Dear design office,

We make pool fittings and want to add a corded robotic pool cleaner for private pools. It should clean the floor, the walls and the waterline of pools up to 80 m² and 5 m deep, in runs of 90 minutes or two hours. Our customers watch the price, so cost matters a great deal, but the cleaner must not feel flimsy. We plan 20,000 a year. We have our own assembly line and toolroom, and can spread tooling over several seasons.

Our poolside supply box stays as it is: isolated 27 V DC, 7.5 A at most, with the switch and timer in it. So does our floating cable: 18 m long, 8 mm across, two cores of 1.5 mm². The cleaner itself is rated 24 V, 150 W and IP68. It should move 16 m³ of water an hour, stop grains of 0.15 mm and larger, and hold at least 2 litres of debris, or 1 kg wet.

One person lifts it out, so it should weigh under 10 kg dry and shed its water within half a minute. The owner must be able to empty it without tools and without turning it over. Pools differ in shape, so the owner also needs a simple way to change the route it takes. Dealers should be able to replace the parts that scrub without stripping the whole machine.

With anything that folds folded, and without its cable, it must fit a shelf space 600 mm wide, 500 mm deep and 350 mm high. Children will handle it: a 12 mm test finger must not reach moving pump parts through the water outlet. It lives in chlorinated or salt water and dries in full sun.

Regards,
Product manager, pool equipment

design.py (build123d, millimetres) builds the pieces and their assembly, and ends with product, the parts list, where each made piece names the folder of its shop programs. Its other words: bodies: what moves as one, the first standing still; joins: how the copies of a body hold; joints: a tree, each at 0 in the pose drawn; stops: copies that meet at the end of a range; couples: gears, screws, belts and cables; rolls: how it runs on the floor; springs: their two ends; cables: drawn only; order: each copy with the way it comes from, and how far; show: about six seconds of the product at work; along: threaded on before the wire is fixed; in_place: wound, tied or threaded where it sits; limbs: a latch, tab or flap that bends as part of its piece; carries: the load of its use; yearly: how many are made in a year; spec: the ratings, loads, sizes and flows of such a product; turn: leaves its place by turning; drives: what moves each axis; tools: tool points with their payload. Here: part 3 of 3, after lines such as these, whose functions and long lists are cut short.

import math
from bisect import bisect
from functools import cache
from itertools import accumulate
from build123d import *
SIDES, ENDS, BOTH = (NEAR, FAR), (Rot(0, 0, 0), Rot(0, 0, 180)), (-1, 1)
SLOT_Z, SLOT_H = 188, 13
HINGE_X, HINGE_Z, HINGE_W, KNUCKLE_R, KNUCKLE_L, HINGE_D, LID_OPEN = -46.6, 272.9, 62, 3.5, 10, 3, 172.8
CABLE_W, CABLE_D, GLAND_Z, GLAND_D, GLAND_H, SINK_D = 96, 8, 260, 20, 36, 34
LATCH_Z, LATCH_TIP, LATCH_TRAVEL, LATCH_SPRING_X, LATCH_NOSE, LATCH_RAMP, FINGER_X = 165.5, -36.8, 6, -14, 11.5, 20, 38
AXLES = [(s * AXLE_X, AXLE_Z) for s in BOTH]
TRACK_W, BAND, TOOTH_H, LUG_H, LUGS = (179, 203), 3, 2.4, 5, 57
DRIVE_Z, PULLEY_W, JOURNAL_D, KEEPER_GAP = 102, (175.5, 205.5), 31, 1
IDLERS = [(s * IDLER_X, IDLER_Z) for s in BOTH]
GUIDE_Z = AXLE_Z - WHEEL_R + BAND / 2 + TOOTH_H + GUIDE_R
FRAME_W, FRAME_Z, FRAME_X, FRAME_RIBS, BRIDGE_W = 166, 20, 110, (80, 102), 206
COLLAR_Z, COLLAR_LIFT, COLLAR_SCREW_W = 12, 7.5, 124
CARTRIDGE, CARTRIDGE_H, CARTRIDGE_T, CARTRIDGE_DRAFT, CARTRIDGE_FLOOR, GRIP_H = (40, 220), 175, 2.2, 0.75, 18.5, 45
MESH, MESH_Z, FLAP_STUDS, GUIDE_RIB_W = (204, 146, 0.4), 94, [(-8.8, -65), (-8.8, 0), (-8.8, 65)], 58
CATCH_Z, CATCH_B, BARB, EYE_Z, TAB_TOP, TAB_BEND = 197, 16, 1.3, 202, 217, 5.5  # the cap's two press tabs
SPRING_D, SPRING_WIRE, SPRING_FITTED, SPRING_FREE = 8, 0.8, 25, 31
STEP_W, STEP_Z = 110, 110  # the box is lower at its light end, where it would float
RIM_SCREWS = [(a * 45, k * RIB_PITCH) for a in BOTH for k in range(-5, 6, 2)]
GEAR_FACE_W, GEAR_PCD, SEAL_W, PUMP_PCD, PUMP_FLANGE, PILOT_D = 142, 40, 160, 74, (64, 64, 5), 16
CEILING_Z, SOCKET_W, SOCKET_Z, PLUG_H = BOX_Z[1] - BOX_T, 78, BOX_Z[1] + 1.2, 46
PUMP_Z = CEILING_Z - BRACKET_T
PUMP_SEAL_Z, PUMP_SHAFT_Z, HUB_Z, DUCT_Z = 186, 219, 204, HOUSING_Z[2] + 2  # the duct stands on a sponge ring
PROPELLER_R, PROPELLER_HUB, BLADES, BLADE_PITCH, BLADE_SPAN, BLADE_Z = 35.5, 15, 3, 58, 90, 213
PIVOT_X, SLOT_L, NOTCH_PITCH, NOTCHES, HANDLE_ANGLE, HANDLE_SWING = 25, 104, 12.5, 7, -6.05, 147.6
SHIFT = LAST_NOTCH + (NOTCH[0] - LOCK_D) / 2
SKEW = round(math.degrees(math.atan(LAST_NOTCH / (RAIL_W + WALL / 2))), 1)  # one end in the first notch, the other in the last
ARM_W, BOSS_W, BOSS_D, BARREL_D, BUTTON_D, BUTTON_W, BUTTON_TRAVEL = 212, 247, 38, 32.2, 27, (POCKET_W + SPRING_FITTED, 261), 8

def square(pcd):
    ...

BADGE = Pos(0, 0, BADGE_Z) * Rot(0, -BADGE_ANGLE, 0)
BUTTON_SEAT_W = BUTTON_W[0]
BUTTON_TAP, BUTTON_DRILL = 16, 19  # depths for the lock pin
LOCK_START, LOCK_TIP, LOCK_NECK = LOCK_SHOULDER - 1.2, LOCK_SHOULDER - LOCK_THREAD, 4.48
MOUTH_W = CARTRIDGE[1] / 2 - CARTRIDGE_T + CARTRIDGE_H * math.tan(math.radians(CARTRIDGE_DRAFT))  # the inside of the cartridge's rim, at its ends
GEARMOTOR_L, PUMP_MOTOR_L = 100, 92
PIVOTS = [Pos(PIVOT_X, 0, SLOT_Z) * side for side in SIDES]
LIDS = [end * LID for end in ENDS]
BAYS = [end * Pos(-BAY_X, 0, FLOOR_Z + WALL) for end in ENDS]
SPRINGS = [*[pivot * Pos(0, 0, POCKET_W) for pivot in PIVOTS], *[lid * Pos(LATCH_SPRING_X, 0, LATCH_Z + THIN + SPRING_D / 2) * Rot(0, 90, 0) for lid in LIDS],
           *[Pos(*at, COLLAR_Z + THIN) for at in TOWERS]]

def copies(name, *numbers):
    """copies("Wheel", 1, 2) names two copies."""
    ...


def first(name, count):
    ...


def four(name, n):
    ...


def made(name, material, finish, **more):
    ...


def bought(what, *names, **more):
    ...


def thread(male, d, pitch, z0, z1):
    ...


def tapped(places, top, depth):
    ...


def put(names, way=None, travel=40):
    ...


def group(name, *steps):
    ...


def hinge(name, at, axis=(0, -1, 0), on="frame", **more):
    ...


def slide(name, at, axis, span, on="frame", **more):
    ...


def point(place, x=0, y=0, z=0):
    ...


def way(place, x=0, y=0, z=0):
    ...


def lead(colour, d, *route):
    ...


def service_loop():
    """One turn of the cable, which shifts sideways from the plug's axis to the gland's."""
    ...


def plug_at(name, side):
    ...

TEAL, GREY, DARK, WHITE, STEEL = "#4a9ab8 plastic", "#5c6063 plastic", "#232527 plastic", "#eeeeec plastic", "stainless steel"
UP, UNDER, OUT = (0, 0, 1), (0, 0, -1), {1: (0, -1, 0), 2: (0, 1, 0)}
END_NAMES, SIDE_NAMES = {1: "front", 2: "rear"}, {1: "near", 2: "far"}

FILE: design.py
SPRING_ENDS = [*[("carriage", f"{side} button") for side in SIDE_NAMES.values()], *[(f"{end} latch", f"{end} lid") for end in END_NAMES.values()],
               *[(f"{end} intake", "frame") for end in END_NAMES.values() for _ in BOTH]]
BUTTONS_IN = {f"{side} button": BUTTON_TRAVEL for side in SIDE_NAMES.values()}
GEARMOTOR = "DC gear motor 52 mm, 24 V 30 W, 38:1, 79 rpm, 2.5 N m, with thermal cut-out"
PUMP_MOTOR = "DC motor 63 mm with square flange, 24 V 75 W, 2800 rpm, 0.25 N m, with thermal cut-out"
TABS = {"front": ["front near tab", "front far tab"], "rear": ["rear far tab", "rear near tab"]}
IDLER_NAMES = ["near front idler", "near rear idler", "far rear idler", "far front idler"]

product = {
    "name": "Robotic pool cleaner",
    "yearly": 20000,
    "pieces": {
        **made("Chassis", "ABS", DARK), **made("Side frame", "ABS", WHITE), **made("Bridge", "ABS", WHITE), **made("Side cover", "ASA", GREY),
        **made("Shell", "ASA", TEAL), **made("Lid", "ASA", TEAL), **made("Latch", "acetal (POM)", "#b4b8bc plastic"), **made("Badge", "ASA", "#b9bcc8 plastic"),
        **made("Left bumper", "ASA", "#7d8187 plastic"), **made("Right bumper", "ASA", "#7d8187 plastic"), **made("Outlet duct", "ASA", GREY),
        **made("Track", "TPU", WHITE), **made("Wheel", "acetal (POM)", WHITE), **made("Wheel flange", "acetal (POM)", WHITE),
        **made("Wheel bush", "HDPE", WHITE), **made("Roller tube", "PVC", "#d9d9d6 plastic"), **made("Foam sleeve", "foam", "#4b4d52 rubber"),
        **made("Pulley", "acetal (POM)", WHITE), **made("Idler", "acetal (POM)", WHITE), **made("Guide wheel", "acetal (POM)", WHITE),
        **made("Drive shaft", "acetal (POM)", WHITE), **made("Motor bracket", "aluminium 5052-H32", "aluminium"),
        **made("Motor box", "PP-GF30", "black plastic"), **made("Box lid", "PP-GF30", "black plastic"), **made("Control board", "FR4", "green plastic"),
        **made("Propeller", "PP-GF30", "#e8dfb8 plastic"), **made("Float", "foam", "white plastic"), **made("Top float", "foam", "white plastic"),
        **made("Intake collar", "PP", GREY), **made("Drain flap", "rubber EPDM", "black rubber"), **made("Inlet flap", "rubber EPDM", "black rubber"),
        **made("Filter housing", "PP", DARK), **made("Cartridge", "PP", WHITE), **made("Cartridge cap", "PP", GREY), **made("Filter mesh", "fabric", "#dfe3e6 plastic"),
        **made("Handle arm", "ASA", GREY), **made("Handle bar", "PVC", GREY), **made("Handle float", "foam", "white plastic"),
        **made("Handle rail", "acetal (POM)", DARK), **made("Slider", "PP-GF30", "#3c3f42 plastic"), **made("Pivot buffer", "foam", "black rubber"),
        **made("Button", "ASA", "#6c7074 plastic", threads=[thread(False, 5, 0.8, BUTTON_SEAT_W, BUTTON_SEAT_W + BUTTON_TAP)]),
        **made("Lock pin", "stainless steel 316", STEEL, threads=[thread(True, 5, 0.8, LOCK_START, LOCK_TIP)]),
        **made("Spring", "stainless steel 304", STEEL),
        **bought(GEARMOTOR, "Gearmotor", finish="zinc steel", material="steel", grams=920, threads=tapped(square(GEAR_PCD), 0, 8)),
        **bought(GEARMOTOR, "Gearmotor output", finish=STEEL, material="stainless steel 316", grams=18),
        **bought(PUMP_MOTOR, "Pump motor", finish="black paint", material="steel", grams=1130),
        **bought(PUMP_MOTOR, "Pump rotor", finish=STEEL, material="stainless steel 316", grams=22, threads=tapped([(0, 0)], PUMP_SHAFT_Z - PUMP_Z, 10)),
        **bought("twin-lip shaft seal 8x19x7 NBR, stainless spring", "Shaft seal", finish="black rubber", material="rubber NBR", grams=3),
        **bought("O-ring 230x3 NBR", "Box ring", finish="black rubber", material="rubber NBR", grams=6),
        **bought("IP68 panel connector M12, T-coded, 12 A, with M16x1.5 mounting thread", "Socket", finish="black plastic", material="PA6", grams=12,
                 threads=[thread(True, 16, 1.5, 0, -12), thread(True, 12, 1, 3, 14)]),
        **bought("flat gasket for M16 connectors, 16x22.6x1.5 NBR", "Socket gasket", finish="black rubber", material="rubber NBR", grams=0.4),
        **bought("flat ring 75.4x80x3, EPDM sponge", "Duct ring", finish="black rubber", material="foam", grams=0.2),  # drawn as squeezed, 2 thick
        **bought("flat ring 22.4x31x1.5 EPDM", "Socket ring", finish="black rubber", material="rubber EPDM", grams=0.7),
        **bought("rubber stopper 26.3x6 EPDM", "Journal stopper", finish="black rubber", material="rubber EPDM", grams=3.9),
        **bought("plastic lock nut M16x1.5", "Socket nut", finish="black plastic", material="PA6", grams=2, threads=[thread(False, 16, 1.5, 0, 5)]),
        **bought("IP68 cable plug M12, T-coded, 12 A, moulded on floating cable", "Plug", finish="white plastic", material="PA6", grams=14, threads=[thread(False, 12, 1, 5, 14)]),
        **bought("cable gland M20x1.5, polyamide, with saddle clamp and bell mouth, for 6 to 12 mm", "Cable gland", finish="black plastic", material="PA6", grams=19,
                 threads=[thread(True, GLAND_D, 1.5, 0, -9)]),
        **bought("plastic lock nut M20x1.5", "Gland nut", finish="black plastic", material="PA6", grams=2, threads=[thread(False, GLAND_D, 1.5, 0, 5)]),
        **bought("silica gel sachet 15 g", "Desiccant", finish="#c9a36a paint", material="card", grams=15),
        **bought("TAPPING 4.2x16", "Frame screw", "Bridge screw", "Shell screw", finish=STEEL, material="stainless steel 316"),
        **bought("TAPPING 4.2x19", "Foot screw", "Handle screw", "Pump screw", finish=STEEL, material="stainless steel 316"),
        **bought("TAPPING 4.2x13", "Rail screw", "Housing screw", finish=STEEL, material="stainless steel 316"),
        **bought("TAPPING 3.5x13", "Rim screw", "Guide screw", "Bumper screw", "Duct screw", "Cover screw", finish=STEEL, material="stainless steel 316"),
        **bought("TAPPING 3.5x9.5", "Latch screw", "Bush screw", finish=STEEL, material="stainless steel 316"),
        **bought("TAPPING 2.9x9.5", "Board screw", finish=STEEL, material="stainless steel 316"),
        **bought("ISO7045 M4x8", "Motor screw", finish=STEEL, material="stainless steel 316"),  # with a locking patch on the thread
        **bought("ISO7045 M4x10", "Propeller screw", finish=STEEL, material="stainless steel 316"),  # with a locking patch on the thread
        **bought("ISO7045 M4x40", "Height screw", finish=STEEL, material="stainless steel 316"),
        **bought("ISO10511 M4", "Height nut", finish=STEEL, material="stainless steel 316"),
        **bought("ISO7089 M4", "Latch washer", finish=STEEL, material="stainless steel 316"),
        **bought("large washer ISO 7093, 4.3x12x1", "Guide washer", finish=STEEL, material="stainless steel 316", grams=0.8),
        **bought("half-length grooved pin ISO 8745, 3x20", "Hinge pin", finish=STEEL, material="stainless steel 316", grams=1.1),
        **bought("centre-grooved pin ISO 8742, 3x18", "Drive pin", finish=STEEL, material="stainless steel 316", grams=1),
    },
    "bodies": {
        "frame": ["Chassis-1"],
        "drive": ["Gearmotor output-1", "Drive pin-1", "Drive shaft-1", "Pulley-1"],
        "far pulley": ["Pulley-2"],
        "pump": ["Pump rotor-1", "Propeller-1", "Propeller screw-1"],
        **{f"{end} roller": [f"Roller tube-{n}", *[c for name in ("Foam sleeve", "Wheel", "Wheel flange") for c in copies(name, 2 * n - 1, 2 * n)]] for n, end in END_NAMES.items()},
        **{name: [f"Idler-{k + 1}"] for k, name in enumerate(IDLER_NAMES)},
        **{f"{side} guide": [f"Guide wheel-{n}"] for n, side in SIDE_NAMES.items()},
        "carriage": [*first("Slider", 2), *first("Pivot buffer", 2), *first("Spring", 2)],
        "handle": [*first("Handle arm", 2), "Handle bar-1", "Handle float-1", *first("Handle screw", 4)],
        **{f"{side} button": [f"Button-{n}", f"Lock pin-{n}"] for n, side in SIDE_NAMES.items()},
        **{f"{end} lid": [f"Lid-{n}", *four("Latch washer", n), *four("Latch screw", n), f"Spring-{n + 2}"] for n, end in END_NAMES.items()},
        **{f"{end} latch": [f"Latch-{n}"] for n, end in END_NAMES.items()},
        **{f"{end} filter": [f"Cartridge-{n}", f"Inlet flap-{n}", *copies("Filter mesh", 2 * n - 1, 2 * n)] for n, end in END_NAMES.items()},
        **{f"{end} cap": [f"Cartridge cap-{n}"] for n, end in END_NAMES.items()},
        **{f"{end} intake": [f"Intake collar-{n}"] for n, end in END_NAMES.items()},
    },
    "joins": [
        *[[nut, "Chassis-1", "press"] for nut in first("Height nut", 4)],  # pushed into hexagon pockets; the springs draw them onto their seats
        *[[flap, "Chassis-1", "snap"] for flap in first("Drain flap", 2)], *[[seal, "Motor box-1", "press"] for seal in first("Shaft seal", 2)],
        ["Desiccant-1", "Box lid-1", "rests"],  # between two ribs, where the gearmotor keeps it when the robot climbs
        ["Drive pin-1", "Gearmotor output-1", "press"], ["Top float-1", "Filter housing-1", "press"],
        ["Duct ring-1", "Filter housing-1", "press"], ["Socket ring-1", "Socket-1", "press"], ["Journal stopper-1", "Side frame-2", "press"],
        *[[f"Foam sleeve-{k}", f"Roller tube-{(k + 1) // 2}", "press"] for k in range(1, 5)],  # stretched 3% over the tube, and more over its ribs
        *[[f"Wheel flange-{k}", f"Wheel-{k}", "weld"] for k in range(1, 5)],  # ultrasonically
        *[[f"Filter mesh-{k}", f"Cartridge-{(k + 1) // 2}", "overmould"] for k in range(1, 5)],
        *[[f"Inlet flap-{n}", f"Cartridge-{n}", "snap"] for n in END_NAMES],
        *[[dowel, "Shell-1", "press"] for dowel in first("Hinge pin", 4)], ["Badge-1", "Shell-1", "glue"],
        *[[f"Pivot buffer-{n}", f"Slider-{n}", "press"] for n in SIDE_NAMES],  # stretched over the nose
    ],
    "joints": [
        hinge("drive", (0, -BRIDGE_W, DRIVE_Z)), hinge("far pulley", (0, BRIDGE_W, DRIVE_Z)), hinge("pump", (0, 0, BLADE_Z), UP),
        *[hinge(f"{end} roller", (x, 0, z)) for end, (x, z) in zip(END_NAMES.values(), AXLES)],
        *[hinge(name, point(SIDES[k // 2], *IDLERS[k % 2], sum(TRACK_W) / 2)) for k, name in enumerate(IDLER_NAMES)],
        *[hinge(f"{side} guide", point(SIDES[n - 1], 0, GUIDE_Z, sum(TRACK_W) / 2)) for n, side in SIDE_NAMES.items()],
        slide("carriage", (PIVOT_X, 0, SLOT_Z), (1, 0, 0), {"slide": [-SHIFT - PIVOT_X, SHIFT - PIVOT_X], "turn": [-SKEW, SKEW]}, type="turn-slide", about=list(UP),
              holds_by=["Lock pin-1", "Handle rail-1"], after={**BUTTONS_IN, "handle": 90 - HANDLE_ANGLE, "carriage.slide": -PIVOT_X}),
        # under water its float stands it up; set diagonally, it swings only as far as the bumpers
        hinge("handle", (PIVOT_X, 0, SLOT_Z), on="carriage", range=[0, HANDLE_SWING], holds_by="hand"),
        *[slide(f"{side} button", point(PIVOTS[n - 1], z=BUTTON_W[0]), OUT[3 - n], [0, BUTTON_TRAVEL], "carriage") for n, side in SIDE_NAMES.items()],
        # left open, a lid leans on the cable at about 160 degrees; pushed on, it bends the cable aside and lands on the gland
        *[hinge(f"{end} lid", point(ENDS[n - 1], HINGE_X, 0, HINGE_Z), OUT[3 - n], range=[0, LID_OPEN], after={f"{end} latch": LATCH_TRAVEL}, holds_by="hand") for n, end in END_NAMES.items()],
        *[slide(f"{end} latch", point(LIDS[n - 1], z=LATCH_Z), way(LIDS[n - 1], x=1), [0, LATCH_TRAVEL], f"{end} lid") for n, end in END_NAMES.items()],
        *[slide(f"{end} filter", point(BAYS[n - 1]), UP, [0, 260], comes_out=True, holds_by="hand", after={f"{end} lid": LID_OPEN}) for n, end in END_NAMES.items()],
        *[slide(f"{end} cap", point(BAYS[n - 1], z=CARTRIDGE_H), UP, [0, 60], f"{end} filter", comes_out=True, holds_by=[f"Cartridge cap-{n}", f"Cartridge-{n}"],
                after={f"{end} lid": LID_OPEN, f"{end} filter": 200, **dict.fromkeys(TABS[end], TAB_BEND)}) for n, end in END_NAMES.items()],
        *[slide(f"{end} intake", point(BAYS[n - 1]), UP, [0, COLLAR_LIFT]) for n, end in END_NAMES.items()],
    ],
    "limbs": [{"name": name, "of": f"Cartridge cap-{n}", "box": [[-CATCH_B, s * MOUTH_W - 5, CARTRIDGE_H + CARTRIDGE_T], [CATCH_B, s * MOUTH_W + 5, TAB_TOP + 1]],
               "at": point(BAYS[n - 1], 0, s * (MOUTH_W - CARTRIDGE_T / 2), CARTRIDGE_H + CARTRIDGE_T), "axis": way(BAYS[n - 1], x=s), "range": [0, TAB_BEND]}
              for n, end in END_NAMES.items() for s, name in zip(BOTH, TABS[end])],

    "stops": [
        {"joint": "handle", "at": 0, "between": ["Handle bar-1", "Shell-1"]}, {"joint": "handle", "at": HANDLE_SWING, "between": ["Handle bar-1", "Lid-1"]},
        *[{"joint": "carriage.slide", "at": s * SHIFT - PIVOT_X, "between": ["Lock pin-1", "Handle rail-1"]} for s in BOTH],
        *[{"joint": "carriage.turn", "at": s * SKEW, "between": ["Slider-1", "Handle rail-1"]} for s in BOTH],
        *[{"joint": f"{end} lid", "at": at, "between": [f"Lid-{n}", other]} for n, end in END_NAMES.items() for at, other in ((0, "Shell-1"), (LID_OPEN, "Cable gland-1"))],
        *[{"joint": f"{end} latch", "at": at, "between": [f"Latch-{n}", f"Lid-{n}"]} for n, end in END_NAMES.items() for at in (0, LATCH_TRAVEL)],
        *[{"joint": f"{side} button", "at": at, "between": [f"{name}-{n}", f"Slider-{n}"]} for n, side in SIDE_NAMES.items() for at, name in ((0, "Lock pin"), (BUTTON_TRAVEL, "Button"))],
        *[{"joint": f"{end} intake", "at": at, "between": [f"Intake collar-{n}", other]} for n, end in END_NAMES.items() for at, other in ((0, f"Height screw-{2 * n}"), (COLLAR_LIFT, "Chassis-1"))],
    ],
    "couples": [
        {"follows": "front roller", "drive": "drive", "between": ["Wheel-1", "Pulley-1"], "belt": "Track-1"},
        {"follows": "rear roller", "drive": "drive", "between": ["Wheel-3", "Pulley-1"], "belt": "Track-1"},
        {"follows": "far pulley", "drive": "front roller", "between": ["Pulley-2", "Wheel-2"], "belt": "Track-2"},
        *[{"follows": name, "drive": ("drive", "far pulley")[k // 2], "between": [f"Idler-{k + 1}", f"Pulley-{k // 2 + 1}"], "belt": f"Track-{k // 2 + 1}", "crossed": True}
          for k, name in enumerate(IDLER_NAMES)],
        *[{"follows": f"{side} guide", "drive": ("drive", "far pulley")[n - 1], "between": [f"Guide wheel-{n}", f"Pulley-{n}"], "belt": f"Track-{n}"} for n, side in SIDE_NAMES.items()],
    ],
    "rolls": {"along": [-1, 0, 0], "wheels": [["front roller", *copies("Foam sleeve", 1, 2)], ["rear roller", *copies("Foam sleeve", 3, 4)]], "driven_by": "front roller"},
    "springs": [{"copy": f"Spring-{k + 1}", "from": [a, point(place)], "to": [b, point(place, z=SPRING_FITTED)]} for k, (place, (a, b)) in enumerate(zip(SPRINGS, SPRING_ENDS))],
    "drives": [
        {"joint": "drive", "by": ["Gearmotor-1", "Gearmotor output-1"], "rated": 2.5, "peak": 6, "speed": 474},  # 79 rpm x 14/20 on rollers of 86: 0.25 m/s
        {"joint": "pump", "by": ["Pump motor-1", "Pump rotor-1"], "rated": 0.25, "peak": 0.45, "speed": 16800},  # the supply's 7.5 A bounds the peak
    ],
    "tools": [{"on": f"Cartridge-{n}", "at": point(BAYS[n - 1], z=MESH_Z), "payload_kg": 0.5} for n in END_NAMES],
    # Supply: isolated 27 V DC, 7.5 A, from the poolside box, whose switch and timer stop both drives; 18 m of floating 2 x 1.5 mm2 cable drop 2.3 V at 5.5 A.
    # +24V: socket, 1.5 mm2 leads, plug J1, 6.3 A slow fuse F1, for the pump and the logic. +24VT: 2 A slow fuse F2, for the traction bridge. Each motor has a thermal cut-out.
    # +5V: regulator U1, 20 mA, for the controller U2, the amplifier U6 and the thermistor R9. +3V3: regulator U4, 1 mA, for the accelerometer U5, which tells floor, slope and wall apart.
    # Pump motor, 4.2 A: switch Q1 with diode D2, shunt R3 and its amplifier U6, plug J2, 1.0 mm2 leads.
    # Traction gearmotor, 1.3 A, limited to 3.3 A: bridge U3 with shunt R5, plug J3, 0.5 mm2 leads.
    # J1 (JST NV, 10 A), J2 (JST VH, 10 A) and J3 (Micro-Fit 3.0, 5 A) are of three series, so that the leads can't be swapped.
    # No brake and no encoder: it reverses by tilt and time, and in a jam, when the traction current has been at its limit for half a second.
    # The leads are drawn without the 80 mm of slack with which they are plugged in before the box is shut
    "cables": [
        # a slack loop lies between the plug and the gland's clamp, so that a pull on the cable ends in the shell
        {"d": CABLE_D, "finish": "#26292e rubber",
         "through": [["frame", list(at), list(heading)] for at, heading in (
             ((0, SOCKET_W, SOCKET_Z + PLUG_H), UP), *service_loop(), ((0, CABLE_W, GLAND_Z - 10), UP), ((0, CABLE_W, GLAND_Z + GLAND_H), UP),
             ((38, CABLE_W + 28, GLAND_Z + GLAND_H + 42), (4, 3, 0)), ((200, 265, 215), (0.5, 0.5, -1)), ((320, 330, CABLE_D / 2), (1, 0.3, 0)))]},
        *[lead(colour, 2.4, ((2.5 * s, SOCKET_W, SOCKET_Z - 16), UNDER), ((2.5 * s, SOCKET_W + 8, STEP_Z + 4), (0, 0.6, -1)), ((2 * s, STEP_W + 4, STEP_Z - 12), (0, 1, -0.2)),
               (plug_at("supply", s), UNDER)) for s, colour in zip(BOTH, ("red", "black"))],
        *[lead(colour, 2, ((12 * s, 0, PUMP_Z - PUMP_MOTOR_L - 5), (0, 1, -0.4)), ((14 + 2 * s, 30, 76), (0, 1, 0.4)), ((14 + 2 * s, 45, 92), (0, 1, 0)), (plug_at("pump", s), UNDER))
          for s, colour in zip(BOTH, ("red", "black"))],
        *[lead(colour, 1.6, ((12 * s, GEARMOTOR_L + 5 - GEAR_FACE_W, DRIVE_Z), (0, 0.1, -1)), ((-20 + 2 * s, -35, 84), UNDER), ((-20 + 2 * s, -20, 72), (0, 1, 0)),
               ((-20 + 2 * s, 22, 75), (0, 1, 0.3)), ((-14 + 2 * s, 45, 90), (0, 1, 0)), (plug_at("traction", s), UNDER)) for s, colour in zip(BOTH, ("white", "blue"))],
    ],
    "order": [
        group("box lid", put("Box lid-1"), put("Control board-1", UP), put(first("Board screw", 4), UP), put("Desiccant-1", UP)),
        group("traction", put(["Gearmotor-1", "Gearmotor output-1"]), put("Motor bracket-1", OUT[1]), put(first("Motor screw", 4), OUT[1])),
        # the seals go on last, over the shafts' chamfered ends, and over a sleeve that covers the flat and the cross hole
        group("motor unit", put("Motor box-1"), {"put": ["@traction"], "path": [[0, 28, 0], [0, 0, -125]]},
              put(["Pump motor-1", "Pump rotor-1"], UNDER, 170), put(first("Pump screw", 4), UNDER, 135),
              put("Shaft seal-1", OUT[1]), put("Shaft seal-2", UP, 50), put("Drive pin-1", (1, 0, 0)),
              put("Socket gasket-1", UP), put("Socket-1", UP), put("Socket nut-1", UNDER, 125), put("Box ring-1", UNDER), put("@box lid", UNDER), put(first("Rim screw", len(RIM_SCREWS)), UNDER),
              put("Propeller-1", UP), put("Propeller screw-1", UP)),
        *[group(f"{end} roller", put(f"Roller tube-{n}"), *[put(f"{name}-{2 * n - 2 + k}", OUT[k], travel) for name, travel in (("Foam sleeve", 160), ("Wheel", 30), ("Wheel flange", 20)) for k in OUT])
          for n, end in END_NAMES.items()],
        *[group(f"{side} frame", put(f"Side frame-{n}"), put(f"Handle rail-{n}", OUT[n]), put(copies("Rail screw", 2 * n - 1, 2 * n), OUT[n]),
                *([put("Journal stopper-1", OUT[1])] if n == 2 else [])) for n, side in SIDE_NAMES.items()],
        *[group(f"{end} latch", put(f"Latch-{n}"), put(f"Spring-{n + 2}", way(LIDS[n - 1], z=1), 25)) for n, end in END_NAMES.items()],
        *[group(f"{end} filter", put(copies("Filter mesh", 2 * n - 1, 2 * n)), put(f"Cartridge-{n}", UP, 180), put(f"Inlet flap-{n}", UP, 195), put(f"Cartridge cap-{n}", UP, 50))
          for n, end in END_NAMES.items()],
        # the gland sits on the cable, and its plug is screwed on last, through an open lid
        group("shell", put("Shell-1"), put("Badge-1", way(BADGE, z=1)), put("Cable gland-1", UP), put("Gland nut-1", UNDER),
              *[step for n in OUT for step in (put([f"Left bumper-{n}", f"Right bumper-{n}"], OUT[n]), put(copies("Bumper screw", n, n + 2), OUT[3 - n], 20))],
              *[put(f"Lid-{n}", way(ENDS[n - 1], -0.72, 0, 0.69)) for n in END_NAMES], *[put(copies("Hinge pin", 2 * n - 1, 2 * n), OUT[n]) for n in OUT],
              *[put(names, way(LIDS[n - 1], z=-1), 35) for n, end in END_NAMES.items() for names in (f"@{end} latch", four("Latch washer", n), four("Latch screw", n))]),
        *[group(f"{side} pivot", put(f"Slider-{n}"), put(f"Spring-{n}", OUT[n]), put(f"Button-{n}", OUT[n]), put(f"Lock pin-{n}", OUT[3 - n], 75),
                put(f"Pivot buffer-{n}", OUT[3 - n], 65)) for n, side in SIDE_NAMES.items()],
        group("bar", put("Handle bar-1"), put("Handle float-1", OUT[1], 430)),
        put("Chassis-1"), put(first("Height nut", 4), UP), put(first("Drain flap", 2), UNDER), put(copies("Spring", 5, 6, 7, 8), UNDER),
        put(first("Intake collar", 2), UNDER), put(first("Height screw", 4), UNDER, 50), put(first("Float", 2), UP, 80),
        put("@motor unit", UP, 130), put(first("Foot screw", 4), UP, 130),
        *[step for n, side in SIDE_NAMES.items() for step in (put(f"@{side} frame", OUT[n], 70), put(four("Frame screw", n), OUT[n], 70))],
        *[put(f"@{end} roller", way(ENDS[n - 1], x=-1), 90) for n, end in END_NAMES.items()], put("Drive shaft-1", OUT[1], 70),
        *[step for n in SIDE_NAMES for step in (
            put(copies("Wheel bush", 2 * n - 1, 2 * n), OUT[n], 60), put(copies("Bush screw", 2 * n - 1, 2 * n), OUT[n]),
            put(f"Pulley-{n}", OUT[n], 70), {"put": [f"Track-{n}"], "in_place": "wound"}, put(copies("Idler", 2 * n - 1, 2 * n), OUT[n], 60),
            put(f"Guide wheel-{n}", OUT[n], 60), put(f"Guide washer-{n}", OUT[n]), put(f"Guide screw-{n}", OUT[n]),
            put(f"Bridge-{n}", OUT[n], 55), put(copies("Bridge screw", 2 * n - 1, 2 * n), OUT[n]))],
        put("Filter housing-1", UP, 140), put(first("Housing screw", 4), UP, 140), put("Top float-1", UP),
        put("Duct ring-1", UP), put("Socket ring-1", UP), put("Plug-1", UP),
        put("@front filter", UP, 220), put("@rear filter", UP, 220),
        put("@shell", UP, 170), put("Outlet duct-1", UP, 90), put(first("Duct screw", 2), UP),
        *[step for n, side in SIDE_NAMES.items() for step in (
            put(copies("Shell screw", 2 * n - 1, 2 * n), OUT[n]), put(f"Side cover-{n}", OUT[n]), put(four("Cover screw", n), OUT[n]),
            put(f"@{side} pivot", OUT[n], 55))],
        put("Handle arm-1", OUT[1], 65), put("@bar", (1, 0, 0.5), 60), put(first("Handle screw", 2), OUT[1]), put("Handle arm-2", OUT[2], 65), put(copies("Handle screw", 3, 4), OUT[2]),
    ],
    "show": [
        {"move": {"front latch": LATCH_TRAVEL}, "seconds": 0.1},
        {"move": {"front lid": 145}, "seconds": 0.5},
        {"move": {"front filter": 200}, "seconds": 0.5},
        {"move": {"front filter": 0}, "seconds": 0.4},
        {"move": {"front lid": 0}, "seconds": 0.4},
        {"move": {"front latch": 0, "handle": 90 - HANDLE_ANGLE, **BUTTONS_IN}, "seconds": 0.6},
        {"move": {"carriage.slide": -PIVOT_X}, "seconds": 0.2},
        {"move": {"carriage.turn": SKEW}, "seconds": 0.3},
        {"move": dict.fromkeys(BUTTONS_IN, 0), "seconds": 0.1},
        {"move": {"drive": 540, "pump": 1440}, "seconds": 1.7, "steady": True},
        {"move": {"drive": 0, "pump": 2880}, "seconds": 1.7, "steady": True},
    ],
    "carries": [{"on": first("Cartridge", 2), "newtons": 40}],
    "spec": {"grams": 8000, "volts": 24, "watts": 150, "ip": 68,
             "loads": [{"joint": "drive", "newton_metres": 2.5}, {"joint": "pump", "newton_metres": 0.25}]},
}
